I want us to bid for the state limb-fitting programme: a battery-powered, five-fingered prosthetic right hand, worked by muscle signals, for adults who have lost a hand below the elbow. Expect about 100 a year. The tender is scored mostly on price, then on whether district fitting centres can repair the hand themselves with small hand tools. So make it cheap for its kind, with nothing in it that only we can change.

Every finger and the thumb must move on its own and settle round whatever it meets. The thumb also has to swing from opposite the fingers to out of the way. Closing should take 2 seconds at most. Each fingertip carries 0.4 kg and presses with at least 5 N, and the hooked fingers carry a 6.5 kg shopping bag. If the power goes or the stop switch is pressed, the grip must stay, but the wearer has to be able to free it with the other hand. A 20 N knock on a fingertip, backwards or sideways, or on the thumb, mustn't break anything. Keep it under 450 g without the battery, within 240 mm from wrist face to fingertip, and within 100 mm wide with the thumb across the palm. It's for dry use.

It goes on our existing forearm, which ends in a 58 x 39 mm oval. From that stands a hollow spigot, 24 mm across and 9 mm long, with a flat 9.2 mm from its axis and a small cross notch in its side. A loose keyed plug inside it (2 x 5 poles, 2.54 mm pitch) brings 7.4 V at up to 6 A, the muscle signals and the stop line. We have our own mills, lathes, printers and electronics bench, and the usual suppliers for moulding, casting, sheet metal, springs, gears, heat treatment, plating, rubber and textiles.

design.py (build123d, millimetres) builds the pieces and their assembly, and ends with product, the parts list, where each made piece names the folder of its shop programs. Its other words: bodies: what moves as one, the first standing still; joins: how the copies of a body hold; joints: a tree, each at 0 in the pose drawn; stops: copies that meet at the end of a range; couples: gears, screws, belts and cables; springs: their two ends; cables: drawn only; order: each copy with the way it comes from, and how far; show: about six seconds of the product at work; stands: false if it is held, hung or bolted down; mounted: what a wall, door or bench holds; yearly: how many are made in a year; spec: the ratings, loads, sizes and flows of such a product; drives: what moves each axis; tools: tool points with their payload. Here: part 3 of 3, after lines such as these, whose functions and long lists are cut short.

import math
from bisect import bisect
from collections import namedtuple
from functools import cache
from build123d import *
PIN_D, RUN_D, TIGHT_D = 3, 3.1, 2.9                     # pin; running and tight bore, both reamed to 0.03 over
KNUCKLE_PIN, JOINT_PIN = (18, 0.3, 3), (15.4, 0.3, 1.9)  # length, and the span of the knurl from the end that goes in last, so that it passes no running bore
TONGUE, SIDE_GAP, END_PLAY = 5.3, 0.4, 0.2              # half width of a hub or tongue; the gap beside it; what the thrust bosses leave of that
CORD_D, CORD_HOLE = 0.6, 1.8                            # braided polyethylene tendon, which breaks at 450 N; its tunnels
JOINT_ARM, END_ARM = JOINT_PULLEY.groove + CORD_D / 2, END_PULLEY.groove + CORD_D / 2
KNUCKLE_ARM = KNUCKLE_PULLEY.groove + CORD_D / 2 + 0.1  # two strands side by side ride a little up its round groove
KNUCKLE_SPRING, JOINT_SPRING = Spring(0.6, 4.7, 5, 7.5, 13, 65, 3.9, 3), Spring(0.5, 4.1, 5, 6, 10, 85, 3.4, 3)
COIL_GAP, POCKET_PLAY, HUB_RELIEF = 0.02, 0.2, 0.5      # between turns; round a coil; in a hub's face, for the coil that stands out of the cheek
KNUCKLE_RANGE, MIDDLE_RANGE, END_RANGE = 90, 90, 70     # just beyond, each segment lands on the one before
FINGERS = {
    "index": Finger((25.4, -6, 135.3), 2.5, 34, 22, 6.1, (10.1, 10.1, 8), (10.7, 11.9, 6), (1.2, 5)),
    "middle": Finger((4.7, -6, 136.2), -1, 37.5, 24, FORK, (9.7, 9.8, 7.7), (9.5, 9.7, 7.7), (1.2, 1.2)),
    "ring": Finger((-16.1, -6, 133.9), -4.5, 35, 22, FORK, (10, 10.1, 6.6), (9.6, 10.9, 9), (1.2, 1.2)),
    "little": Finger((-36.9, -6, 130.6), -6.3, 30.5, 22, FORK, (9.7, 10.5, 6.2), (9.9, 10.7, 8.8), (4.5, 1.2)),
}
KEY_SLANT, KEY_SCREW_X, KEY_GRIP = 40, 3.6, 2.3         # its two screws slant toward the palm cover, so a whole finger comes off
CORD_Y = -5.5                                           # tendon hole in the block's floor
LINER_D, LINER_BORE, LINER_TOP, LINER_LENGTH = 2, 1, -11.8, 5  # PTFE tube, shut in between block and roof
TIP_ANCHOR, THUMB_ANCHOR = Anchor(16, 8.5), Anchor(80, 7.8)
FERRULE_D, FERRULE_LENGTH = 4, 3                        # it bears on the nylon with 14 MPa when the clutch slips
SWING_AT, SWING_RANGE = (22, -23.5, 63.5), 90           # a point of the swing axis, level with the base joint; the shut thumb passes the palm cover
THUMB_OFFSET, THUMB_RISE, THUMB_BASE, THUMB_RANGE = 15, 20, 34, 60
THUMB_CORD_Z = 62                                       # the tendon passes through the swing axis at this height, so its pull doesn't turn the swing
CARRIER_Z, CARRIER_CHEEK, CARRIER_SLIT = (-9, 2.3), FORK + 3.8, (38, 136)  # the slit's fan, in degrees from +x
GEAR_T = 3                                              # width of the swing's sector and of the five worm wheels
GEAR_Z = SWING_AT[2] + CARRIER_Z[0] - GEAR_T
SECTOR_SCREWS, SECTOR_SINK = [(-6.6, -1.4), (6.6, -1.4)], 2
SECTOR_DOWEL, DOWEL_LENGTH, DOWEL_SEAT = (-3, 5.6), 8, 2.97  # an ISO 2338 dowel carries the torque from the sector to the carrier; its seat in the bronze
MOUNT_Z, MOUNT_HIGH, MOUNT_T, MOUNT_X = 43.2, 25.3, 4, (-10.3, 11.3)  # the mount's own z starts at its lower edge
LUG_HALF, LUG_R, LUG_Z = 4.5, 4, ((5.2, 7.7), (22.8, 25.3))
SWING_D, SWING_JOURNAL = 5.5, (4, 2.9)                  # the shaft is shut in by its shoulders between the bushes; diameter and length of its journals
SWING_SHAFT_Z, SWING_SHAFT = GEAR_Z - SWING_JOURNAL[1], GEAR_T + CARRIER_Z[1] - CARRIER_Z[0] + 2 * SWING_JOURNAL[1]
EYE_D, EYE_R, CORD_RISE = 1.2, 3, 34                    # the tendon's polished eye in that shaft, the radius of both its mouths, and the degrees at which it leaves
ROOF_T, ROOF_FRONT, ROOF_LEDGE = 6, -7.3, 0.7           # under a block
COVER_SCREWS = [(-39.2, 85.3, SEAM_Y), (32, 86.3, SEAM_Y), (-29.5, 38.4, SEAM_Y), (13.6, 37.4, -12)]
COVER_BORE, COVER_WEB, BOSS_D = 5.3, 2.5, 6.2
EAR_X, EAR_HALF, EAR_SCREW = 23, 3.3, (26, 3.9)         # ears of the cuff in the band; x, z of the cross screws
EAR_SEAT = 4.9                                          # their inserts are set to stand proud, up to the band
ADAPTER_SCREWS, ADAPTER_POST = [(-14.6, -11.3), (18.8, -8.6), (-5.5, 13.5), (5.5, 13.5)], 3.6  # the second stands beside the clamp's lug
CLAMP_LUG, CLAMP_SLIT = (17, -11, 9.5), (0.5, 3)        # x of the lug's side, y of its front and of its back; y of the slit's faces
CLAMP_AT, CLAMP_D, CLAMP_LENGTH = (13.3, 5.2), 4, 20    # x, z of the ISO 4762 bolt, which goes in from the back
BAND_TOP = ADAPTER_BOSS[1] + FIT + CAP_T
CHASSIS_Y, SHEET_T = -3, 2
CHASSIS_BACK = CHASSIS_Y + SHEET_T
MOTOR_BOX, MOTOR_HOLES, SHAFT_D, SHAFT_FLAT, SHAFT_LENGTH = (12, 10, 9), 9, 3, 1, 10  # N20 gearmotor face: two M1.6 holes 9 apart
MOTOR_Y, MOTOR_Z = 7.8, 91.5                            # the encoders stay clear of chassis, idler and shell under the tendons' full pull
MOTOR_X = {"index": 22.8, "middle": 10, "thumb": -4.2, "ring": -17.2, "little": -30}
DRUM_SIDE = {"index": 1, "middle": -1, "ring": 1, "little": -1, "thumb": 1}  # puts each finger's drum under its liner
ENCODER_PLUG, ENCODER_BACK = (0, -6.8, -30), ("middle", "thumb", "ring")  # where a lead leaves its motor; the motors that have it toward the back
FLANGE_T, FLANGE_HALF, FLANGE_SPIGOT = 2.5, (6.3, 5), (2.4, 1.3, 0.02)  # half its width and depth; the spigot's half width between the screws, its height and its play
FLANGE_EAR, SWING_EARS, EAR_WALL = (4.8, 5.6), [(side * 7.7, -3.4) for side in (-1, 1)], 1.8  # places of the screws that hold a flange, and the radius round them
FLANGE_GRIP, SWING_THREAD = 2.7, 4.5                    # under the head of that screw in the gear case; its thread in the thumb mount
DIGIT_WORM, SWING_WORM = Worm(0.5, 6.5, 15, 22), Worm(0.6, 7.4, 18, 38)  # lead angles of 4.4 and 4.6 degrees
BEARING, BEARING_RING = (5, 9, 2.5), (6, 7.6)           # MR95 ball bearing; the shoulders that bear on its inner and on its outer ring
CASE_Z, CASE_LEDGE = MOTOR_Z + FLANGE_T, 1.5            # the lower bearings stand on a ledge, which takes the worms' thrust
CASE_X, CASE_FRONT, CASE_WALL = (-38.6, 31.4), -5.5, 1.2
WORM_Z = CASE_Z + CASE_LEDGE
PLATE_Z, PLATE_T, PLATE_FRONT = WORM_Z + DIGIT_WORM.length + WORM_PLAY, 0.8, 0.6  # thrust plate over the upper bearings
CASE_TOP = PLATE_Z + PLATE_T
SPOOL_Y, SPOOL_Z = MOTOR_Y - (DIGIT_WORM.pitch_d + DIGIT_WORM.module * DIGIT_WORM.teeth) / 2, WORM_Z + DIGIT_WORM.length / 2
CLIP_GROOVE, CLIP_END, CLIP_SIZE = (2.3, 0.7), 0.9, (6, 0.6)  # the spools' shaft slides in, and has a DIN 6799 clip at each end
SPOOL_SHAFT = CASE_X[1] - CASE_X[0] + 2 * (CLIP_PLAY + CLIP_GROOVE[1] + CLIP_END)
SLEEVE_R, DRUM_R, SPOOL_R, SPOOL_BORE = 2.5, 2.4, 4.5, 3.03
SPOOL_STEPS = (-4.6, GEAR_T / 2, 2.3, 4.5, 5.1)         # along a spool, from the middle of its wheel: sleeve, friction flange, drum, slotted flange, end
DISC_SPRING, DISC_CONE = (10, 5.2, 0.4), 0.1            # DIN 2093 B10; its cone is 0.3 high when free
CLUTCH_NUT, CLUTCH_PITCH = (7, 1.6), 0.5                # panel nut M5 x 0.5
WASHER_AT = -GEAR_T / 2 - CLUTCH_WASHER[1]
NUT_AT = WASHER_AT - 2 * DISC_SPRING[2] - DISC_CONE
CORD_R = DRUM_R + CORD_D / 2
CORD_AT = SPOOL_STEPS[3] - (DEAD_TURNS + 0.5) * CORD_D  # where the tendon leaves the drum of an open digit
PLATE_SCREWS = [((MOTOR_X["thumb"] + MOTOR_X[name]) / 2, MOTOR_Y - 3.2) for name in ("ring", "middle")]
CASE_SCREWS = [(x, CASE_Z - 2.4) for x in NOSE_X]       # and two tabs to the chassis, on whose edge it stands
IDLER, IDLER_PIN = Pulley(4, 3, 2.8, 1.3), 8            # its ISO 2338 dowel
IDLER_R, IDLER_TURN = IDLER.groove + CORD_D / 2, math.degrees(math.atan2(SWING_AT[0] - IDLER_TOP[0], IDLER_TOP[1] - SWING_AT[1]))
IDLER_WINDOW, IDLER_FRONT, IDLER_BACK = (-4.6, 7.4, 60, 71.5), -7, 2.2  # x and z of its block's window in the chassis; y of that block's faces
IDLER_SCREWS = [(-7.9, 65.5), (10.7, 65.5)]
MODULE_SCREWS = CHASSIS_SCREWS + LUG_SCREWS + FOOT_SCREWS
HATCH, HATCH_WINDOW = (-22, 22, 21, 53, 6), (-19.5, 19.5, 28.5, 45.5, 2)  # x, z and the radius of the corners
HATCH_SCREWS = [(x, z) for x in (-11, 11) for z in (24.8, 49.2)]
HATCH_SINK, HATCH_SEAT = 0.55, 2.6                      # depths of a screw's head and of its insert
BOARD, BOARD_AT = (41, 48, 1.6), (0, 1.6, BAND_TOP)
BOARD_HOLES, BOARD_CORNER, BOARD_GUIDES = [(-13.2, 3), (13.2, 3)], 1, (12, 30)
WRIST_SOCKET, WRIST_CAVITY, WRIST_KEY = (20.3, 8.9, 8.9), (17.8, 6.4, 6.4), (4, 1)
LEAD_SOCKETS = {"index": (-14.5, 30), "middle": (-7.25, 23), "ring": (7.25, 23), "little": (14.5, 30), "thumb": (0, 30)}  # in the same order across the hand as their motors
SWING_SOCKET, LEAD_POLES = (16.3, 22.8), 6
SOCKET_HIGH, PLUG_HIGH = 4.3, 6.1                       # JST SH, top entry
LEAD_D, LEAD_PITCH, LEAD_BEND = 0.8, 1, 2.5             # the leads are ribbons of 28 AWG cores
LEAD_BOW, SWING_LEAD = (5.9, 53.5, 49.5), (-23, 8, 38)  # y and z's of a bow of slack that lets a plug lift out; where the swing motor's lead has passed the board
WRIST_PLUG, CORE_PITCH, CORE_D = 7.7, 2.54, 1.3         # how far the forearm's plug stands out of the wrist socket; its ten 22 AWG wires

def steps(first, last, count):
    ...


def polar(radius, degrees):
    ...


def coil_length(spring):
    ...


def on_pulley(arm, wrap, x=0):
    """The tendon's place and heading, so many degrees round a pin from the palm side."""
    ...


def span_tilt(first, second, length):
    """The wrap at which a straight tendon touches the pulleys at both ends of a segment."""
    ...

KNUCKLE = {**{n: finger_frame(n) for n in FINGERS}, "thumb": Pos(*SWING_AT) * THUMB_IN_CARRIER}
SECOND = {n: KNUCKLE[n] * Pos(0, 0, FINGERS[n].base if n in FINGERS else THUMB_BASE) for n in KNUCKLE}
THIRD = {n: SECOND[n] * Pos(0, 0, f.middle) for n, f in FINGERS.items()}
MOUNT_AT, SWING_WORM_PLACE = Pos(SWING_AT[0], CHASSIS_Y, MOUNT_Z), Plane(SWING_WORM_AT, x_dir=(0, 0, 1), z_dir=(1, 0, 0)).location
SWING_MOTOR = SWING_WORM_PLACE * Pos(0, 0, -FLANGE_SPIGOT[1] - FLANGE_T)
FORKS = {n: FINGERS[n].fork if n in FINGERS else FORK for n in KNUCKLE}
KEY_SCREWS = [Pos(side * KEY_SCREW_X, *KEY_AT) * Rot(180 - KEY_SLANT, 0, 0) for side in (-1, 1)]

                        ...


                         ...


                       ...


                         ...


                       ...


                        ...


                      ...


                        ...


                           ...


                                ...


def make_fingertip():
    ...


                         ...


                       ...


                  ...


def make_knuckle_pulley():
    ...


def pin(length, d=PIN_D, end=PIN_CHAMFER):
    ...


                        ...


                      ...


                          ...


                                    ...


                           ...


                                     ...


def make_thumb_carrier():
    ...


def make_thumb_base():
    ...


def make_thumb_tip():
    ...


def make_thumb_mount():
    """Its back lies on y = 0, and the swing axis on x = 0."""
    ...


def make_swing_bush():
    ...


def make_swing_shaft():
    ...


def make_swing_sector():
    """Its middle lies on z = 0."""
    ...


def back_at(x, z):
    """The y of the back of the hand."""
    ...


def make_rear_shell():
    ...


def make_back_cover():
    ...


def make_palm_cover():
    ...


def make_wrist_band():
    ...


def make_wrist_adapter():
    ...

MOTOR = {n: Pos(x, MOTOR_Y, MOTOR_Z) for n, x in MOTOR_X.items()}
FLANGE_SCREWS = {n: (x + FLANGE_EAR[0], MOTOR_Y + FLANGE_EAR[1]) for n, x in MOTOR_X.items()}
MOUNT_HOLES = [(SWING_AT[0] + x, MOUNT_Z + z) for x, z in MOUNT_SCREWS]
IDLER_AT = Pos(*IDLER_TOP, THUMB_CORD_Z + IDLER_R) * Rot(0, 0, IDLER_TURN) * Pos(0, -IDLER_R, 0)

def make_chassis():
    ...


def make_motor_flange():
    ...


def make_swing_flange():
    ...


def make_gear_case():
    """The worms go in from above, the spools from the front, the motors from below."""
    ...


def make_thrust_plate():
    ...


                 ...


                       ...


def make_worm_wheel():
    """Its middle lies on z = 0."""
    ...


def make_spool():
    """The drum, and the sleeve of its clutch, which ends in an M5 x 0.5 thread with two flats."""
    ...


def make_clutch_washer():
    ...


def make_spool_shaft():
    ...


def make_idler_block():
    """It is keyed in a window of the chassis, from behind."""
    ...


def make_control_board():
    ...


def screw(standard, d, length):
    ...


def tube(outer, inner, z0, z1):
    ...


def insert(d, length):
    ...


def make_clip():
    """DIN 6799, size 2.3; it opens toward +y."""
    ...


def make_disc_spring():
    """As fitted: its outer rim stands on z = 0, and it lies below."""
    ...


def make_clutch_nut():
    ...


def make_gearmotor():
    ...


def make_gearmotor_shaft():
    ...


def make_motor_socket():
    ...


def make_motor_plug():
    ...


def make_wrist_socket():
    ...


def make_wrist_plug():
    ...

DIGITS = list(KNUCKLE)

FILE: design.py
ALONG_X, FACING_PALM, FACING_BACK, FACING_DOWN = Rot(0, 90, 0), Rot(90, 0, 0), Rot(-90, 0, 0), Rot(180, 0, 0)
SECTOR_AT = Pos(*SWING_AT[:2], GEAR_Z + GEAR_T / 2)
BOARD_PLACE = Plane(BOARD_AT, x_dir=(-1, 0, 0), z_dir=(0, 1, 0)).location
on_board = lambda x, y: BOARD_PLACE * Pos(x, y, BOARD[2])
UNDER_BOARD = BOARD_PLACE * Rot(0, 180, 0)
# The six drives: the digits', then the swing's
MOTOR_SEATS = [*[MOTOR[n] for n in DIGITS], SWING_MOTOR]
MOTOR_CASE = {**{n: MOTOR[n] * Rot(0, 0, 180 * (n in ENCODER_BACK)) for n in DIGITS}, "swing": SWING_MOTOR}
PLUG_AT = {**{n: on_board(*LEAD_SOCKETS[n]) for n in DIGITS}, "swing": on_board(*SWING_SOCKET) * Rot(0, 0, 90)}
WORM = {**{n: Pos(MOTOR_X[n], MOTOR_Y, WORM_Z) for n in DIGITS}, "swing": SWING_WORM_PLACE}
BEARINGS = [at * Pos(0, 0, z) for n, at in WORM.items() for z in (0, (SWING_WORM if n == "swing" else DIGIT_WORM).length - BEARING[2])]
SPOOL = {n: Plane((MOTOR_X[n], SPOOL_Y, SPOOL_Z), x_dir=(0, 1, 0), z_dir=(DRUM_SIDE[n], 0, 0)).location for n in DIGITS}
SPOOL_SHAFT_AT = Pos(sum(CASE_X) / 2, SPOOL_Y, SPOOL_Z) * ALONG_X * Pos(0, 0, -SPOOL_SHAFT / 2)
END = {**THIRD, "thumb": SECOND["thumb"]}
ANCHORS = {**dict.fromkeys(FINGERS, TIP_ANCHOR), "thumb": THUMB_ANCHOR}
# A spring lies on the floor of its pocket. The outer ones by hand: first the digits' second joints, then the fingers' end joints
seated = lambda spring: spring.depth - spring.wire / 2 - COIL_GAP
KNUCKLE_SPRING_AT = {hand: [KNUCKLE[n] * Pos(-hand * (FORKS[n] + seated(KNUCKLE_SPRING)), 0, 0) for n in DIGITS] for hand in (1, -1)}
SPRING_AT = {hand: [at * Pos(hand * (TONGUE - seated(JOINT_SPRING)), 0, 0) for at in (*SECOND.values(), *(at * Rot(0, 180, 0) for at in THIRD.values()))] for hand in (1, -1)}
pinned = lambda at, length: at * ALONG_X * Pos(0, 0, -length / 2)


def ferrule_place(n):
    start, way = on_pulley(END_ARM, ANCHORS[n].wrap)
    return END[n] * Plane(start + way * ANCHORS[n].seat, z_dir=way).location


LINER = {n: KNUCKLE[n] * Pos(0, CORD_Y, LINER_TOP) for n in FINGERS}
FERRULE = {n: ferrule_place(n) for n in DIGITS}

if __name__ == "__main__":
    middle, fingertip, bush = make_middle_segment(), make_fingertip(), make_swing_bush()
    knuckle_pulley, joint_pulley, end_pulley = make_knuckle_pulley(), make_joint_pulley(), make_end_pulley()
    return_springs, knuckle_springs = (make_return_spring(), make_left_hand_return_spring()), (make_knuckle_spring(), make_left_hand_knuckle_spring())
    gearmotor, shaft, flange, worm, socket, plug = make_gearmotor(), make_gearmotor_shaft(), make_motor_flange(), make_worm(), make_motor_socket(), make_motor_plug()
    spool, wheel, washer, disc_spring, nut = make_spool(), make_worm_wheel(), make_clutch_washer(), make_disc_spring(), make_clutch_nut()
    inner_ring, outer_ring = tube(BEARING_RING[0] + 0.2, BEARING[0], 0, BEARING[2]), tube(BEARING[1], BEARING_RING[0] + 0.3, 0, BEARING[2])
    liner, ferrule = tube(LINER_D, LINER_BORE, -LINER_LENGTH, 0), tube(FERRULE_D, CORD_D + 0.1, 0, FERRULE_LENGTH)
    knuckle_pin, joint_pin, dowel, clip = make_knuckle_pin(), make_joint_pin(), pin(DOWEL_LENGTH), make_clip()
    m2_insert, short_insert, m25_insert, m3_insert = insert(2, 4), insert(2, 3), insert(2.5, 4), insert(3, 5)
    sunk_screw, adapter_screw, cover_screw = screw("ISO10642", 2, 5), screw("ISO10642", 3, 16), screw("ISO4762", 2.5, 6)
    m2x4, m2x5, m2x6, m2x12 = (screw("ISO4762", 2, length) for length in (4, 5, 6, 12))
    motor_screw, swing_screw, button_screw = screw("ISO7046", 1.6, 4), screw("ISO4762", 1.6, 6), screw("ISO7380", 2.5, 6)
    ears = [(s * EAR_SCREW[0], t, face) for t, face in ((-1, FACING_PALM), (1, FACING_BACK)) for s in (-1, 1)]
    assembly = Compound(children=[
        Pos(0, 0, 0) * make_rear_shell(),  # Rear shell-1
        Pos(0, 0, 0) * make_palm_cover(),  # Palm cover-1
        Pos(0, 0, 0) * make_back_cover(),  # Back cover-1
        Pos(0, 0, 0) * make_wrist_band(),  # Wrist band-1
        Pos(0, 0, 0) * make_wrist_adapter(),  # Wrist adapter-1
        KNUCKLE["index"] * make_index_block(),  # Index block-1
        KNUCKLE["middle"] * make_middle_block(),  # Middle block-1
        KNUCKLE["ring"] * make_ring_block(),  # Ring block-1
        KNUCKLE["little"] * make_little_block(),  # Little block-1
        KNUCKLE["index"] * make_index_base(),  # Index base-1
        KNUCKLE["middle"] * make_middle_base(),  # Middle base-1
        KNUCKLE["ring"] * make_ring_base(),  # Ring base-1
        KNUCKLE["little"] * make_little_base(),  # Little base-1
        *[SECOND[n] * middle for n in ("index", "ring", "little")],  # Middle segment
        SECOND["middle"] * make_long_middle_segment(),  # Long middle segment-1
        *[THIRD[n] * fingertip for n in FINGERS],  # Fingertip
        Pos(*SWING_AT) * make_thumb_carrier(),  # Thumb carrier-1
        KNUCKLE["thumb"] * make_thumb_base(),  # Thumb base-1
        SECOND["thumb"] * make_thumb_tip(),  # Thumb tip-1
        *[KNUCKLE[n] * ALONG_X * knuckle_pulley for n in DIGITS],  # Knuckle pulley
        *[SECOND[n] * ALONG_X * joint_pulley for n in FINGERS],  # Joint pulley
        *[END[n] * ALONG_X * end_pulley for n in DIGITS],  # End pulley
        *[at * knuckle_springs[0] for at in KNUCKLE_SPRING_AT[1]],  # Knuckle spring
        *[at * knuckle_springs[1] for at in KNUCKLE_SPRING_AT[-1]],  # Left-hand knuckle spring
        *[at * return_springs[0] for at in SPRING_AT[1]],  # Return spring
        *[at * return_springs[1] for at in SPRING_AT[-1]],  # Left-hand return spring
        *[pinned(at, KNUCKLE_PIN[0]) * knuckle_pin for at in (*KNUCKLE.values(), SECOND["thumb"])],  # Knuckle pin
        *[pinned(at[n], JOINT_PIN[0]) * joint_pin for at in (SECOND, THIRD) for n in FINGERS],  # Joint pin
        *[FERRULE[n] * ferrule for n in DIGITS],  # Ferrule
        *[LINER[n] * liner for n in FINGERS],  # Liner
        MOUNT_AT * make_thumb_mount(),  # Thumb mount-1
        *[Pos(*SWING_AT[:2], MOUNT_Z + top) * bush for _, top in LUG_Z],  # Swing bush
        Pos(*SWING_AT[:2], SWING_SHAFT_Z) * make_swing_shaft(),  # Swing shaft-1
        SECTOR_AT * make_swing_sector(),  # Swing sector-1
        Pos(*SWING_AT[:2], GEAR_Z) * Pos(*SECTOR_DOWEL) * dowel,  # Sector dowel-1
        WORM["swing"] * make_swing_worm(),  # Swing worm-1
        SWING_MOTOR * make_swing_flange(),  # Swing flange-1
        Pos(0, 0, 0) * make_chassis(),  # Chassis-1
        Pos(0, 0, 0) * make_idler_block(),  # Idler block-1
        IDLER_AT * ALONG_X * make_idler(),  # Idler-1
        pinned(IDLER_AT, IDLER_PIN) * pin(IDLER_PIN),  # Idler pin-1
        Pos(0, 0, 0) * make_gear_case(),  # Gear case-1
        Pos(0, 0, PLATE_Z) * make_thrust_plate(),  # Thrust plate-1
        *[at * gearmotor for at in MOTOR_CASE.values()],  # Gearmotor
        *[at * shaft for at in MOTOR_SEATS],  # Gearmotor shaft
        *[MOTOR[n] * flange for n in DIGITS],  # Motor flange
        *[WORM[n] * worm for n in DIGITS],  # Worm
        *[at * inner_ring for at in BEARINGS],  # Bearing inner ring
        *[at * outer_ring for at in BEARINGS],  # Bearing outer ring
        *[SPOOL[n] * spool for n in DIGITS],  # Spool
        *[SPOOL[n] * wheel for n in DIGITS],  # Worm wheel
        *[SPOOL[n] * Pos(0, 0, WASHER_AT) * washer for n in DIGITS],  # Clutch washer
        *[SPOOL[n] * Pos(0, 0, WASHER_AT - k * DISC_SPRING[2]) * disc_spring for n in DIGITS for k in (0, 1)],  # Disc spring
        *[SPOOL[n] * Pos(0, 0, NUT_AT) * nut for n in DIGITS],  # Clutch nut
        SPOOL_SHAFT_AT * make_spool_shaft(),  # Spool shaft-1
        *[SPOOL_SHAFT_AT * Pos(0, 0, z) * clip for z in (CLIP_END, SPOOL_SHAFT - CLIP_END - CLIP_SIZE[1])],  # Clip
        BOARD_PLACE * make_control_board(),  # Control board-1
        UNDER_BOARD * make_wrist_socket(),  # Wrist socket-1
        UNDER_BOARD * make_wrist_plug(),  # Wrist plug-1
        *[at * socket for at in PLUG_AT.values()],  # Motor socket
        *[at * plug for at in PLUG_AT.values()],  # Motor plug
        Pos(CLAMP_AT[0], CLAMP_LUG[2], CLAMP_AT[1]) * FACING_BACK * screw("ISO4762", CLAMP_D, CLAMP_LENGTH),  # Clamp bolt-1
        *[at * Pos(side * MOTOR_HOLES / 2, 0, FLANGE_T - 0.09) * motor_screw for at in MOTOR_SEATS for side in (-1, 1)],  # Motor screw
        *[Pos(*FLANGE_SCREWS[n], CASE_Z + FLANGE_GRIP) * m2x5 for n in DIGITS],  # Flange screw
        *[SWING_MOTOR * Pos(*ear) * FACING_DOWN * swing_screw for ear in SWING_EARS],  # Swing screw
        *[KNUCKLE[n] * at * m2_insert for n in FINGERS for at in KEY_SCREWS],  # Block insert
        *[KNUCKLE[n] * at * Pos(0, 0, KEY_GRIP) * m2x6 for n in FINGERS for at in KEY_SCREWS],  # Block screw
        *[Pos(x, y, PLATE_Z) * short_insert for x, y in PLATE_SCREWS],  # Plate insert
        *[Pos(x, y, CASE_TOP) * m2x4 for x, y in PLATE_SCREWS],  # Plate screw
        *[Pos(x, CASE_FRONT, z) * FACING_PALM * m2x5 for x, z in CASE_SCREWS],  # Case screw
        *[Pos(x, IDLER_BACK - 0.1, z) * FACING_BACK * sunk_screw for x, z in IDLER_SCREWS],  # Idler screw
        *[Pos(*SWING_AT) * Pos(x, y, CARRIER_Z[1] - SECTOR_SINK) * m2x12 for x, y in SECTOR_SCREWS],  # Sector screw
        *[Pos(x, CHASSIS_BACK, z) * FACING_BACK * m2x6 for x, z in MOUNT_HOLES],  # Mount screw
        *[Pos(x, CHASSIS_BACK, z) * FACING_PALM * m25_insert for x, z in MODULE_SCREWS],  # Chassis insert
        *[Pos(x, CHASSIS_Y, z) * FACING_PALM * button_screw for x, z in MODULE_SCREWS],  # Chassis screw
        *[Pos(x, y, z) * FACING_PALM * m25_insert for x, z, y in COVER_SCREWS],  # Cover insert
        *[Pos(x, y - COVER_WEB, z) * FACING_PALM * cover_screw for x, z, y in COVER_SCREWS],  # Cover screw
        *[Pos(x, back_at(x, z) - HATCH_SEAT, z) * FACING_BACK * short_insert for x, z in HATCH_SCREWS],  # Back insert
        *[Pos(x, back_at(x, z) - HATCH_SINK, z) * FACING_BACK * sunk_screw for x, z in HATCH_SCREWS],  # Back screw
        *[BOARD_PLACE * Pos(x, y) * short_insert for x, y in BOARD_HOLES],  # Board insert
        *[on_board(x, y) * m2x5 for x, y in BOARD_HOLES],  # Board screw
        *[Pos(x, t * EAR_HALF, EAR_SCREW[1]) * face * short_insert for x, t, face in ears],  # Band insert
        *[Pos(x, t * EAR_SEAT, EAR_SCREW[1]) * face * m2x4 for x, t, face in ears],  # Band screw
        *[Pos(x, y, BAND_TOP) * FACING_DOWN * m3_insert for x, y in ADAPTER_SCREWS],  # Adapter insert
        *[Pos(x, y, 0.1) * FACING_DOWN * adapter_screw for x, y in ADAPTER_SCREWS],  # Adapter screw
    ])


# ---- The product
def copies(piece, *numbers):
    return [f"{piece}-{k}" for k in numbers]


def every(piece, count):
    return copies(piece, *range(1, count + 1))


def spot(at, *point):
    return [round(v, 3) for v in (at * Pos(*point)).position] if point else [round(v, 3) for v in at.position]


def way(at, *direction):
    return [round(v, 5) for v in (at * Pos(*direction)).position - at.position]


def put(what, direction, travel):
    return {"put": what if isinstance(what, list) else [what], "from": list(direction), "travel": travel}


NUMBER = {n: k for k, n in enumerate(DIGITS, 1)}
BLOCKS = {**{n: f"{n.title()} block-1" for n in FINGERS}, "thumb": "Thumb carrier-1"}
BASES = {n: f"{n.title()} base-1" for n in DIGITS}
MIDDLES = {"index": "Middle segment-1", "middle": "Long middle segment-1", "ring": "Middle segment-2", "little": "Middle segment-3", "thumb": "Thumb tip-1"}
UP, DOWN, FRONT, BACK, LEFT, RIGHT = (0, 0, 1), (0, 0, -1), (0, -1, 0), (0, 1, 0), (-1, 0, 0), (1, 0, 0)
# Pulleys and the idler turn freely on their pins; each is listed with its pin
bodies = {"palm": ["Rear shell-1"], "thumb carrier": ["Thumb carrier-1", "Swing sector-1", "Swing shaft-1", "Sector dowel-1", *every("Sector screw", 2)],
          "swing worm": ["Swing worm-1", "Gearmotor shaft-6", *copies("Bearing inner ring", 11, 12)]}
joints = [{"name": "thumb swing", "type": "hinge", "on": "palm", "moves": "thumb carrier", "at": list(SWING_AT), "axis": UP, "range": [0, SWING_RANGE], "holds_by": ["Swing worm-1", "Swing sector-1"]},
          {"name": "swing worm", "type": "hinge", "on": "palm", "moves": "swing worm", "at": spot(WORM["swing"]), "axis": RIGHT}]
stops = [{"joint": "thumb swing", "at": end, "between": ["Thumb carrier-1", "Thumb mount-1"]} for end in (0, SWING_RANGE)]
couples = [{"follows": "swing worm", "drive": "thumb swing", "ratio": SWING_WORM.teeth, "between": ["Swing worm-1", "Swing sector-1"]}]
# A gearmotor stalls at 56 N mm and 1.6 A, and runs free at 1000 rpm. It gives 28 N mm for the moment of a squeeze, and 34 at its limit of 1 A; then it is switched off.
# A greased worm and its wheel pass on 40 %. With the motor off, 20 N on the side of the thumb's pad is 110 N on the sector's teeth
MOTOR_TORQUE, MOTOR_SPEED, WORM_EFFICIENCY = (28, 34), 6000, 0.4
rated, peak = (round(torque * SWING_WORM.teeth * WORM_EFFICIENCY / 1000, 2) for torque in MOTOR_TORQUE)
drives = [{"joint": "thumb swing", "by": ["Gearmotor-6", "Gearmotor shaft-6"], "rated": rated, "peak": peak, "speed": round(MOTOR_SPEED / SWING_WORM.teeth)}]

# Every screw and nut goes on with thread-locker
joins = [["Swing shaft-1", "Thumb carrier-1", "press"], *[[c, "Thumb mount-1", "press"] for c in every("Swing bush", 2)], ["Sector dowel-1", "Swing sector-1", "press"],
         ["Sector dowel-1", "Thumb carrier-1", "press"], *[[c, "Swing worm-1", "press"] for c in copies("Bearing inner ring", 11, 12)], ["Idler pin-1", "Idler block-1", "press"],
         *[[c, "Spool shaft-1", "snap"] for c in every("Clip", 2)], *[[c, "Control board-1", "solder"] for c in ["Wrist socket-1", *every("Motor socket", 6)]]]
# The knurled inserts are melted in with a hot tip, not pressed cold
HOSTS = {"Rear shell-1": every("Chassis insert", 7) + every("Cover insert", 4) + every("Back insert", 4) + every("Band insert", 4) + every("Adapter insert", 4),
         "Wrist band-1": every("Board insert", 2), "Gear case-1": every("Plate insert", 2), **{BLOCKS[n]: copies("Block insert", 2 * NUMBER[n] - 1, 2 * NUMBER[n]) for n in FINGERS}}
joins += [[c, host, "press"] for host, inserts in HOSTS.items() for c in inserts]
# Plugs hold by the grip of their contacts and shells, and pull straight out
joins += [["Wrist plug-1", "Wrist socket-1", "press"], *zip(every("Motor plug", 6), every("Motor socket", 6), ["press"] * 6)]
springs, tools, digit_groups = [], [], []

# 91 and 111 N in the tendon, and a fist in 1.5 s. A straight finger presses with 7 to 9 N at its tip, and gives way at 13 to 16 N, when its clutch slips.
TENSION = [torque * DIGIT_WORM.teeth * WORM_EFFICIENCY / CORD_R for torque in MOTOR_TORQUE]
BENDS = {**dict.fromkeys(FINGERS, ((KNUCKLE_ARM, KNUCKLE_RANGE), (JOINT_ARM, MIDDLE_RANGE), (END_ARM, END_RANGE))), "thumb": ((KNUCKLE_ARM, THUMB_RANGE), (END_ARM, END_RANGE))}
EFFICIENCY = {**dict.fromkeys(FINGERS, 0.87), "thumb": 0.75}                    # what liner, idler, eye, pin and springs leave of the pull at a straight first joint


def pair(kind, k):
    return [f"{kind.title()} spring-{k}", f"Left-hand {kind} spring-{k}"]


def sprung(kind, k, short_end, long_end):
    spring, places = (KNUCKLE_SPRING, KNUCKLE_SPRING_AT) if kind == "knuckle" else (JOINT_SPRING, SPRING_AT)
    return [{"copy": copy, "from": [short_end, spot(at[k - 1], 0, spring.radius, -spring.short)], "to": [long_end, spot(at[k - 1], hand * coil_length(spring), spring.radius, spring.long)]}
            for copy, (hand, at) in zip(pair(kind, k), places.items())]


for n, k in NUMBER.items():
    thumb, axis = n == "thumb", way(KNUCKLE[n], 1, 0, 0)
    root, base, spool_body, worm_body = "thumb carrier" if thumb else "palm", f"{n} base", f"{n} spool", f"{n} worm"
    second, last = ("thumb tip", "thumb tip") if thumb else (f"{n} middle", f"{n} tip")
    first_joint, second_joint = ("thumb base joint", "thumb end joint") if thumb else (f"{n} knuckle", f"{n} middle joint")
    first_range, second_range = (THUMB_RANGE, END_RANGE) if thumb else (KNUCKLE_RANGE, MIDDLE_RANGE)
    second_pin, tip = ("Knuckle pin-6", "Thumb tip-1") if thumb else (f"Joint pin-{k}", f"Fingertip-{k}")
    rings = [[f"Bearing inner ring-{i}", f"Bearing outer ring-{i}"] for i in (2 * k - 1, 2 * k)]
    discs = copies("Disc spring", 2 * k - 1, 2 * k)
    bodies[root] += [f"Knuckle pin-{k}", f"Knuckle pulley-{k}", *pair("knuckle", k)]
    bodies[base] = [BASES[n], *pair("return", k)]
    bodies[second] = [MIDDLES[n], second_pin, f"End pulley-{k}"]
    # Below the clutch's setting, wheel and spool turn as one
    bodies[spool_body] = [f"Spool-{k}", f"Worm wheel-{k}", f"Clutch washer-{k}", *discs, f"Clutch nut-{k}"]
    bodies[worm_body] = [f"Worm-{k}", f"Gearmotor shaft-{k}", *(inner for inner, _ in rings)]
    # Every pin is tight in both sides of a fork, and runs in the hub or tongue between them
    joins += [[f"Knuckle pin-{k}", BLOCKS[n], "press"], [second_pin, MIDDLES[n], "press"], *[[inner, f"Worm-{k}", "press"] for inner, _ in rings]]
    springs += sprung("knuckle", k, root, base) + sprung("return", k, base, second)
    hinges = [(first_joint, root, base, KNUCKLE[n], first_range, BASES[n], BLOCKS[n]), (second_joint, base, second, SECOND[n], second_range, MIDDLES[n], BASES[n])]
    if thumb:
        stops.append({"joint": second_joint, "at": END_RANGE, "between": [tip, BASES[n]]})
    else:
        bodies[second] += [f"Joint pulley-{k}", f"Joint pin-{k + 4}"]
        bodies[last] = [tip, *pair("return", k + 5)]
        joins.append([f"Joint pin-{k + 4}", MIDDLES[n], "press"])
        springs += sprung("return", k + 5, last, second)
        hinges.append((f"{n} end joint", second, last, THIRD[n], END_RANGE, tip, MIDDLES[n]))
    bodies[last].append(f"Ferrule-{k}")
    for i, (name, parent, child, at, span, moving, fixed) in enumerate(hinges):
        joints.append({"name": name, "type": "hinge", "on": parent, "moves": child, "at": spot(at), "axis": axis, "range": [0, span]})
        stops.append({"joint": name, "at": 0, "between": [moving, fixed]})
        # One tendon bends all joints of a digit
        if i:
            couples.append({"follows": name, "drive": first_joint, "ratio": span / first_range, "cable": True})
    # The spool winds in what all joints of its digit take up
    ratio = sum(arm * bend for arm, bend in BENDS[n]) / CORD_R / first_range
    rated, peak = (round(pull * EFFICIENCY[n] * KNUCKLE_ARM / 1000, 2) for pull in TENSION)
    joints += [{"name": spool_body, "type": "hinge", "on": "palm", "moves": spool_body, "at": spot(SPOOL[n]), "axis": RIGHT, "holds_by": [f"Worm-{k}", f"Worm wheel-{k}"]},
               {"name": worm_body, "type": "hinge", "on": "palm", "moves": worm_body, "at": spot(WORM[n]), "axis": UP}]
    couples += [{"follows": spool_body, "drive": first_joint, "ratio": round(ratio, 2), "cable": True},
                {"follows": worm_body, "drive": spool_body, "ratio": -DIGIT_WORM.teeth, "between": [f"Worm-{k}", f"Worm wheel-{k}"]}]
    drives.append({"joint": first_joint, "by": [f"Gearmotor-{k}", f"Gearmotor shaft-{k}"], "rated": rated, "peak": peak, "speed": round(MOTOR_SPEED / DIGIT_WORM.teeth / ratio)})
    tools.append({"on": tip, "at": spot(SECOND[n], 0, -9, 20) if thumb else spot(THIRD[n], 0, -10, 15), "payload_kg": 0.4})

    # The digit is built aside: pulleys go into their slots, springs in from the side, and each pin is pressed home last
    at = KNUCKLE[n]
    right, left, out, inward, palmward = (way(at, *direction) for direction in (RIGHT, LEFT, UP, DOWN, FRONT))
    build = [{"put": [BASES[n]]}, *[put(c, side, 12) for c, side in zip(pair("return", k), (right, left))]]
    if thumb:
        build += [put(f"End pulley-{k}", out, 12), put(tip, out, 25), put(second_pin, right, 25)]
    else:
        digit_groups.append({"group": f"{n} fingertip", "steps": [{"put": [tip]}, put(f"End pulley-{k}", inward, 12), *[put(c, side, 12) for c, side in zip(pair("return", k + 5), (left, right))]]})
        build += [put(f"Joint pulley-{k}", palmward, 12), put(MIDDLES[n], out, 25), put(second_pin, right, 25), put(f"@{n} fingertip", out, 25), put(f"Joint pin-{k + 4}", right, 25)]
    clutch = [put(c, way(SPOOL[n], *DOWN), 8) for c in bodies[spool_body][1:]]
    digit_groups += [{"group": f"{n} digit", "steps": [*build, put(f"Knuckle pulley-{k}", palmward, 20)]}, {"group": spool_body, "steps": [{"put": [f"Spool-{k}"]}, *clutch]}]

# Each worm gets its bearings, and each motor its flange
for k, (n, at) in enumerate(WORM.items(), 1):
    worm_copy, flange_copy = ("Swing worm-1", "Swing flange-1") if n == "swing" else (f"Worm-{k}", f"Motor flange-{k}")
    below, above = way(at, *DOWN), way(at, *UP)
    bearings = [put([f"Bearing inner ring-{i}", f"Bearing outer ring-{i}"], side, 6) for i, side in ((2 * k - 1, below), (2 * k, above))]
    digit_groups += [{"group": f"{n} worm", "steps": [{"put": [worm_copy]}, *bearings]},
                     {"group": f"{n} motor", "steps": [{"put": [f"Gearmotor-{k}", f"Gearmotor shaft-{k}"]}, put(flange_copy, above, 12), put(copies("Motor screw", 2 * k - 1, 2 * k), above, 8)]}]


def digit_in(n):
    """The steps that pin a finished digit into its fork."""
    k, at = NUMBER[n], KNUCKLE[n]
    return [*[{"put": [spring], "path": [way(at, x, 0, 0), way(at, 0, 0, 25)]} for spring, x in zip(pair("knuckle", k), (4.5, -4.5))],
            put(f"@{n} digit", way(at, 0, 0, 1), 30), put(f"Knuckle pin-{k}", way(at, 1, 0, 0), 24)]


def key_way(n):
    return way(KNUCKLE[n] * KEY_SCREWS[0], 0, 0, 1)


def finger_on(n):
    k, out = NUMBER[n], way(KNUCKLE[n], 0, 0, 1)
    return [put(f"Liner-{k}", out, 12), put(f"@{n} finger", out, 30), put(copies("Block screw", 2 * k - 1, 2 * k), key_way(n), 15)]


# A tendon comes with its ferrule crimped on and a knot behind it. It is threaded from the tip inward, knotted to length and hooked into its spool, whose motor winds it on.
# So with the palm cover off, one tendon or one finger is changed by itself; with the five unhooked, the drive module lifts out, and each motor drops out on one screw.
# The leads are plugged in through the back's window, once the board is in, and pulled there before it comes out. A digit takes its zero stalled on its stops in an
# empty fist, and again after its clutch has slipped. The thumb is swung aside for the key of the two screws that lie behind it. Cables and turned joints have no steps
order = [
    *digit_groups,
    *[{"group": f"{n} finger", "steps": [{"put": [BLOCKS[n]]}, put(HOSTS[BLOCKS[n]], key_way(n), 8), *digit_in(n)]} for n in FINGERS],
    {"group": "carrier", "steps": [{"put": ["Thumb carrier-1"]}, put("Sector dowel-1", DOWN, 10), put("Swing sector-1", DOWN, 8), put(every("Sector screw", 2), UP, 16)]},
    {"group": "swing", "steps": [{"put": ["Thumb mount-1"]}, {"put": ["Swing bush-1"], "path": [[0, 0, 4], [0, -12, 0]]}, put("@swing worm", LEFT, 22), put("@swing motor", LEFT, 12),
                                 put(every("Swing screw", 2), LEFT, 8), put("@carrier", FRONT, 25), put("Swing shaft-1", UP, 25), put("Swing bush-2", UP, 6), *digit_in("thumb")]},
    {"group": "idler", "steps": [{"put": ["Idler block-1"]}, put("Idler-1", way(IDLER_AT, 0, 1, 0), 14), put("Idler pin-1", way(IDLER_AT, 1, 0, 0), 14)]},
    {"group": "gears", "steps": [{"put": ["Gear case-1"]}, put(every("Plate insert", 2), UP, 6), *[put(f"@{n} worm", UP, 18) for n in DIGITS], put("Thrust plate-1", UP, 8),
                                 put(every("Plate screw", 2), UP, 8), *[put(f"@{n} spool", FRONT, 14) for n in DIGITS], put("Spool shaft-1", LEFT, 75), put(every("Clip", 2), FRONT, 8),
                                 *[step for n, k in NUMBER.items() for step in (put(f"@{n} motor", DOWN, 12), put(f"Flange screw-{k}", UP, 22))]]},
    {"group": "drive module", "steps": [{"put": ["Chassis-1"]}, put("@idler", BACK, 25), put(every("Idler screw", 2), BACK, 10), put("@swing", FRONT, 25), put(every("Mount screw", 3), BACK, 10),
                                        put("@gears", UP, 40), put(every("Case screw", 2), FRONT, 10)]},
    {"group": "board", "steps": [{"put": ["Control board-1"]}, put("Wrist socket-1", FRONT, 10), put(every("Motor socket", 6), BACK, 10)]},
    {"group": "wrist", "steps": [{"put": ["Wrist band-1"]}, put(every("Board insert", 2), BACK, 6), put("@board", BACK, 25), put(every("Board screw", 2), BACK, 10)]},
    {"put": ["Rear shell-1"]},
    put(every("Chassis insert", 7) + every("Cover insert", 4) + copies("Band insert", 1, 2), FRONT, 10), put(every("Back insert", 4) + copies("Band insert", 3, 4), BACK, 10),
    put(every("Adapter insert", 4), DOWN, 15),
    put("@drive module", FRONT, 45), put(copies("Chassis screw", 1, 2, 4, 5, 6, 7), FRONT, 12), {"put": ["Chassis screw-3"], "path": [[0, -8, 0], [20, 0, 0]]},
    *[step for n in FINGERS for step in finger_on(n)],
    put("@wrist", DOWN, 60), put(copies("Band screw", 1, 2), FRONT, 12), put(copies("Band screw", 3, 4), BACK, 12),
    put("Wrist adapter-1", DOWN, 15), put(every("Adapter screw", 4), DOWN, 18), put(every("Motor plug", 6), BACK, 20), put("Wrist plug-1", DOWN, 25), put("Clamp bolt-1", BACK, 26),
    *[put(f"Ferrule-{k}", way(FERRULE[n], 0, 0, 1), 15) for n, k in NUMBER.items()],
    put("Back cover-1", BACK, 12), put(every("Back screw", 4), BACK, 8),
    {"put": ["Palm cover-1"], "path": [[0, -16, 0], [-0.5, -34, 15.5], [0.1, -20, 5.5], [0, -30, 5.5]]}, put(every("Cover screw", 4), FRONT, 25),
]


def passing(body, at, point, heading=UP):
    return [body, spot(at, *point), way(at, *Vector(heading).normalized())]


def once_round(before, after, at, arm, first, last, side=1):
    """A full turn round a joint's pulley, from wrap `first` to `last`, its strands side by side; the bend unwinds the quarter before last."""
    wraps = [(before, first + a) for a in range(0, 181, 45)] + [(after, last + a) for a in (280, 320, 360)]
    return [passing(body, at, *on_pulley(arm, a, side * CORD_D * ((a - first) / (360 + last - first) - 0.5))) for body, a in wraps]


def tendon(n):
    """From the drum through the liner, or over the idler and through the swing shaft; then round the pulley of every joint, to the ferrule in the tip."""
    thumb, drum = n == "thumb", Pos(MOTOR_X[n], SPOOL_Y, SPOOL_Z)
    wound = list(zip(steps(720, 0 if thumb else 198, 11), steps(SPOOL_STEPS[3] - CORD_D / 2, CORD_AT, 11)))
    route = [passing("palm" if a == wound[-1][0] else f"{n} spool", drum, (DRUM_SIDE[n] * u, *polar(CORD_R, a)), (0, *polar(1, a - 90))) for a, u in wound]
    if thumb:
        eye, radius, tilt = Pos(*SWING_AT[:2], THUMB_CORD_Z), EYE_R + CORD_D / 2, span_tilt(KNUCKLE_ARM, END_ARM, THUMB_BASE)
        route += [passing("palm", IDLER_AT, (0, *polar(IDLER_R, a)), (0, *polar(1, a - 90))) for a in (0, 315, 270)]
        route.append(passing("palm", eye * Rot(0, 0, IDLER_TURN), (0, SWING_D, 0), FRONT))
        route += [passing("thumb carrier", eye * Pos(0, 0, EYE_R + EYE_D / 2), (0, *polar(radius, a)), (0, *polar(1, a - 90))) for a in (270, 270 - CORD_RISE)]
        route += once_round("thumb carrier", "thumb base", KNUCKLE[n], KNUCKLE_ARM, THUMB_RISE - CORD_RISE, tilt)
        route += [passing(body, END[n], *on_pulley(END_ARM, a)) for body, a in (("thumb base", tilt), ("thumb tip", THUMB_ANCHOR.wrap))]
    else:
        lean = math.degrees(math.atan((KNUCKLE_ARM + CORD_Y) / LINER_TOP))
        tilts = span_tilt(KNUCKLE_ARM, JOINT_ARM, FINGERS[n].base), span_tilt(JOINT_ARM, END_ARM, FINGERS[n].middle)
        route += [passing("palm", LINER[n], (0, 0, z)) for z in (-LINER_LENGTH - ROOF_LEDGE, 0)]
        route += once_round("palm", f"{n} base", KNUCKLE[n], KNUCKLE_ARM, lean, tilts[0])
        route += once_round(f"{n} base", f"{n} middle", SECOND[n], JOINT_ARM, *tilts, -1)
        route += once_round(f"{n} middle", f"{n} tip", END[n], END_ARM, tilts[1], TIP_ANCHOR.wrap)
    route += [passing(f"{n} tip", FERRULE[n], (0, 0, z)) for z in (-1, FERRULE_LENGTH)]
    return {"d": CORD_D, "finish": "light grey plastic", "through": route}


def core(*corners, d=LEAD_D):
    """A wire in straight runs, rounded at each corner."""
    points = [Vector(c) for c in corners]
    runs = [(b - a).normalized() for a, b in zip(points, points[1:])]
    route = [(points[0], runs[0])]
    for corner, before, after in zip(points[1:-1], runs, runs[1:]):
        reach = LEAD_BEND * math.tan(math.radians(before.get_angle(after)) / 2)
        route += [(corner - before * reach, before), (corner + after * reach, after)]
    return {"d": d, "finish": "black rubber", "through": [passing("palm", Location(), *p) for p in [*route, (points[-1], runs[-1])]]}


def ribbon(*corners):
    """Each corner is a point, and the step from core to core there."""
    return [core(*[Vector(c) + Vector(beside) * LEAD_PITCH * (k - (LEAD_POLES - 1) / 2) for c, beside in corners]) for k in range(LEAD_POLES)]


def into_plug(at):
    """The last corner of a lead, and its end in the plug."""
    return [spot(at, 0, 0, PLUG_HIGH + LEAD_BEND + 0.1), spot(at, 0, 0, PLUG_HIGH)]


def motor_lead(n):
    """From the encoder to the back of the board, through its bow and into its plug."""
    (x, y, z), (bow, high, low), last = spot(MOTOR_CASE[n], *ENCODER_PLUG), LEAD_BOW, into_plug(PLUG_AT[n])
    lane, over, _ = last[0]
    first = z - LEAD_BEND - 0.1
    corners = (x, y, z), (x, y, first), (lane, bow, high) if n in ENCODER_BACK else (x, bow + 0.2, first), (lane, bow, low), (lane, over, HATCH_WINDOW[3]), *last
    return ribbon(*[(corner, RIGHT) for corner in corners])


def swing_lead():
    """Out of the encoder, through the chassis and round the edge of the board."""
    start, last, slanted = spot(SWING_MOTOR, *ENCODER_PLUG), into_plug(PLUG_AT["swing"]), (0, 0.5, 1)
    return ribbon((start, UP), ((SWING_LEAD[0], *start[1:]), UP), (SWING_LEAD, slanted), *[(corner, UP) for corner in last])


# Rails: VBAT, 7.4 V and 6 A from the two protected cells in the forearm, through two poles of the wrist plug and a 5 A fuse, and back by three;
#   +6V, 5 A from the step-down converter, which the forearm's stop switch enables; +3V3, 0.1 A from a linear regulator in SOT-223 (0.5 W, 32 K), for logic and sensors only.
# Index and middle motor: DRV8411 driver U2; ring and little: U3; thumb and its swing: U4; each is limited to 1 A, and its current is read to sense the grip or a blocked thumb.
#   Each has one six-core lead (two for the motor, four for its encoder, which runs on +3V3 into two interrupt inputs). With all six stalled the chopped bridges draw 4 A.
# The two muscle electrodes and the stop switch lie in the forearm, and come in by the wrist plug. The electrodes have a return pole of their own, and each input
#   a clamp diode, a filter and a pull-down, so a loose electrode reads as rest. There is no fan, and no brake but the worms: the stop switch leaves a grip as it is,
#   and the clutches let the wearer prise it open. On a low battery the controller opens the hand when asked, but no longer closes it.
# The hand is open at its joints and at the thumb, and is for dry use.
WRIST_WIRES = [spot(UNDER_BOARD, i * CORE_PITCH, -WRIST_PLUG, (WRIST_SOCKET[2] + j * CORE_PITCH) / 2) for i in range(-2, 3) for j in (-1, 1)]
cables = [*map(tendon, DIGITS), *[wire for n in DIGITS for wire in motor_lead(n)], *swing_lead(),
          # The forearm's ten wires run on down the spigot
          *[core((x, y, z), (x, y, 0), d=CORE_D) for x, y, z in WRIST_WIRES]]

PALE, BLACK, STEEL, BRASS = "#cfd0dc plastic", "black anodised", "stainless steel", "brass"
PRINTED = ["Rear shell", "Palm cover", "Back cover", "Wrist band", "Index block", "Middle block", "Ring block", "Little block", "Index base", "Middle base", "Ring base", "Little base",
           "Middle segment", "Long middle segment", "Fingertip", "Thumb carrier", "Thumb base", "Thumb tip", "Gear case", "Idler block"]
made = lambda name, material, finish, **more: {name: {"folder": name.lower().replace(" ", "_").replace("-", "_"), "material": material, "finish": finish, **more}}
tapped = lambda d, pitch, start, end: {"male": False, "d": d, "pitch": pitch, "from": list(start), "to": list(end)}
GEARMOTOR, BALL_BEARING = "N20 geared DC motor 6 V 30:1 1000 rpm with magnetic encoder", "ball bearing MR95 5 x 9 x 2.5, play MC5"
STANDARD = {"Clip": f"DIN6799 {CLIP_GROOVE[0]}", "Idler pin": f"ISO2338 {PIN_D}x{IDLER_PIN}", "Sector dowel": f"ISO2338 {PIN_D}x{DOWEL_LENGTH}", "Clamp bolt": f"ISO4762 M{CLAMP_D}x{CLAMP_LENGTH}",
            "Block screw": "ISO4762 M2x6", "Case screw": "ISO4762 M2x5", "Plate screw": "ISO4762 M2x4", "Flange screw": "ISO4762 M2x5", "Swing screw": "ISO4762 M1.6x6",
            "Idler screw": "ISO10642 M2x5", "Sector screw": "ISO4762 M2x12", "Mount screw": "ISO4762 M2x6", "Chassis screw": "ISO7380 M2.5x6", "Cover screw": "ISO4762 M2.5x6",
            "Back screw": "ISO10642 M2x5", "Board screw": "ISO4762 M2x5", "Band screw": "ISO4762 M2x4", "Adapter screw": "ISO10642 M3x16"}
INSERTS = {"Block insert": "M2x4", "Chassis insert": "M2.5x4", "Cover insert": "M2.5x4", "Back insert": "M2x3", "Board insert": "M2x3", "Band insert": "M2x3", "Plate insert": "M2x3",
           "Adapter insert": "M3x5"}

product = {
    "name": "Bionic prosthetic hand",
    "yearly": 100,
    "pieces": {
        **{name: made(name, "PA12", PALE)[name] for name in PRINTED},
        **made("Knuckle pulley", "acetal (POM)", PALE), **made("Idler", "brass C360", BRASS),
        **{name: made(name, "brass C360", "nickel")[name] for name in ("Joint pulley", "End pulley")},
        **{name: made(name, "stainless spring steel 301", STEEL, flexible=True)[name] for name in ("Return spring", "Left-hand return spring", "Knuckle spring", "Left-hand knuckle spring")},
        **{name: made(name, "stainless steel 303", STEEL)[name] for name in ("Knuckle pin", "Joint pin", "Swing shaft")},
        **{name: made(name, "stainless steel 420", STEEL)[name] for name in ("Worm", "Swing worm")},
        **made("Spool", "stainless steel 303", STEEL, threads=[{**tapped(2 * SLEEVE_R, CLUTCH_PITCH, (0, 0, SPOOL_STEPS[0]), (0, 0, WASHER_AT)), "male": True}]),
        **made("Clutch washer", "stainless spring steel 301", STEEL),
        **{name: made(name, "phosphor bronze", "bronze")[name] for name in ("Worm wheel", "Swing sector", "Spool shaft", "Swing bush")},
        **made("Wrist adapter", "aluminium 6061-T6", "anodised aluminium"),
        **made("Chassis", "aluminium 5052-H32", BLACK), **made("Thrust plate", "aluminium 5052-H32", "aluminium"),
        **made("Thumb mount", "aluminium 6061-T6", BLACK), **made("Swing flange", "aluminium 6061-T6", BLACK), **made("Motor flange", "aluminium 6061-T6", "aluminium"),
        **made("Control board", "FR4", "green"),
        "Gearmotor": {"bought": GEARMOTOR, "finish": "zinc steel", "material": "steel", "grams": 10.5,
                      "threads": [tapped(1.6, 0.35, (s * MOTOR_HOLES / 2, 0, 0), (s * MOTOR_HOLES / 2, 0, -2.2)) for s in (-1, 1)]},
        "Gearmotor shaft": {"bought": GEARMOTOR, "finish": STEEL, "material": "steel", "grams": 0.7},
        "Motor screw": {"bought": "countersunk screw ISO 7046 M1.6 x 4", "finish": STEEL, "material": "steel", "threads": [{**tapped(1.6, 0.35, (0, 0, -0.96), (0, 0, -4)), "male": True}]},
        "Disc spring": {"bought": "disc spring DIN 2093 B10, 10 x 5.2 x 0.4", "finish": "blackened steel", "material": "steel"},
        "Clutch nut": {"bought": "panel nut M5 x 0.5, 7 across flats", "finish": "zinc steel", "material": "steel",
                       "threads": [tapped(2 * SLEEVE_R, CLUTCH_PITCH, (0, 0, 0), (0, 0, -CLUTCH_NUT[1]))]},
        "Bearing inner ring": {"bought": BALL_BEARING, "finish": STEEL, "material": "steel", "grams": 0.2},
        "Bearing outer ring": {"bought": BALL_BEARING, "finish": STEEL, "material": "steel", "grams": 0.4},
        "Liner": {"bought": "PTFE tube 2 x 1", "finish": "white plastic", "material": "PTFE"},
        "Ferrule": {"bought": "crimp ferrule for 0.6 mm cord", "finish": BRASS, "material": "brass"},
        "Wrist socket": {"bought": "box header 2 x 5, 2.54 pitch, right angle, 3 A a pole", "finish": "black plastic", "material": "PA6", "grams": 1.7},
        "Wrist plug": {"bought": "keyed crimp plug 2 x 5, 2.54 pitch, 3 A a pole", "finish": "black plastic", "material": "PA6", "grams": 1.6},
        "Motor socket": {"bought": "JST SH header 6-pole 1 A", "finish": "white plastic", "material": "PA6", "grams": 0.15},
        "Motor plug": {"bought": "JST SH plug 6-pole 1 A", "finish": "white plastic", "material": "PA6", "grams": 0.1},
        **{name: {"bought": size, "finish": STEEL} for name, size in STANDARD.items()},
        **{name: {"bought": f"INSERT {size}"} for name, size in INSERTS.items()},
    },
    "bodies": bodies, "joins": joins, "joints": joints, "stops": stops, "couples": couples, "springs": springs,
    "drives": drives, "tools": tools, "cables": cables, "order": order,
    "mounted": ["Wrist adapter-1"], "stands": False,
    "show": [
        {"move": {"index knuckle": 52, "thumb base joint": 33}, "seconds": 1.2},
        {"move": {"thumb base joint": 0}, "seconds": 0.5},
        {"move": {"thumb swing": 90, "little knuckle": 20, "ring knuckle": 20, "middle knuckle": 20}, "seconds": 0.7},
        {"move": {"little knuckle": 80, "ring knuckle": 85, "middle knuckle": 85, "index knuckle": 85, "thumb base joint": 35}, "seconds": 1.5},
        {"move": {"thumb base joint": 0, "index knuckle": 0}, "seconds": 1.6},
        {"move": {"middle knuckle": 0, "ring knuckle": 0, "little knuckle": 0, "thumb swing": 0}, "seconds": 1.6},
    ],
    "spec": {"grams": 350, "volts": 7.4,
             # A knock of 20 N on a fingertip, backward and sideways; 20 N on the thumb; a quarter of a 6.5 kg bag on a base segment
             "loads": [{"on": "Fingertip-2", "newtons": 20, "way": BACK}, {"on": "Fingertip-4", "newtons": 20, "way": RIGHT},
                       *[{"on": "Thumb tip-1", "newtons": 20, "way": side} for side in (DOWN, LEFT, RIGHT)], {"on": "Index base-1", "newtons": 16, "way": BACK}]},
}
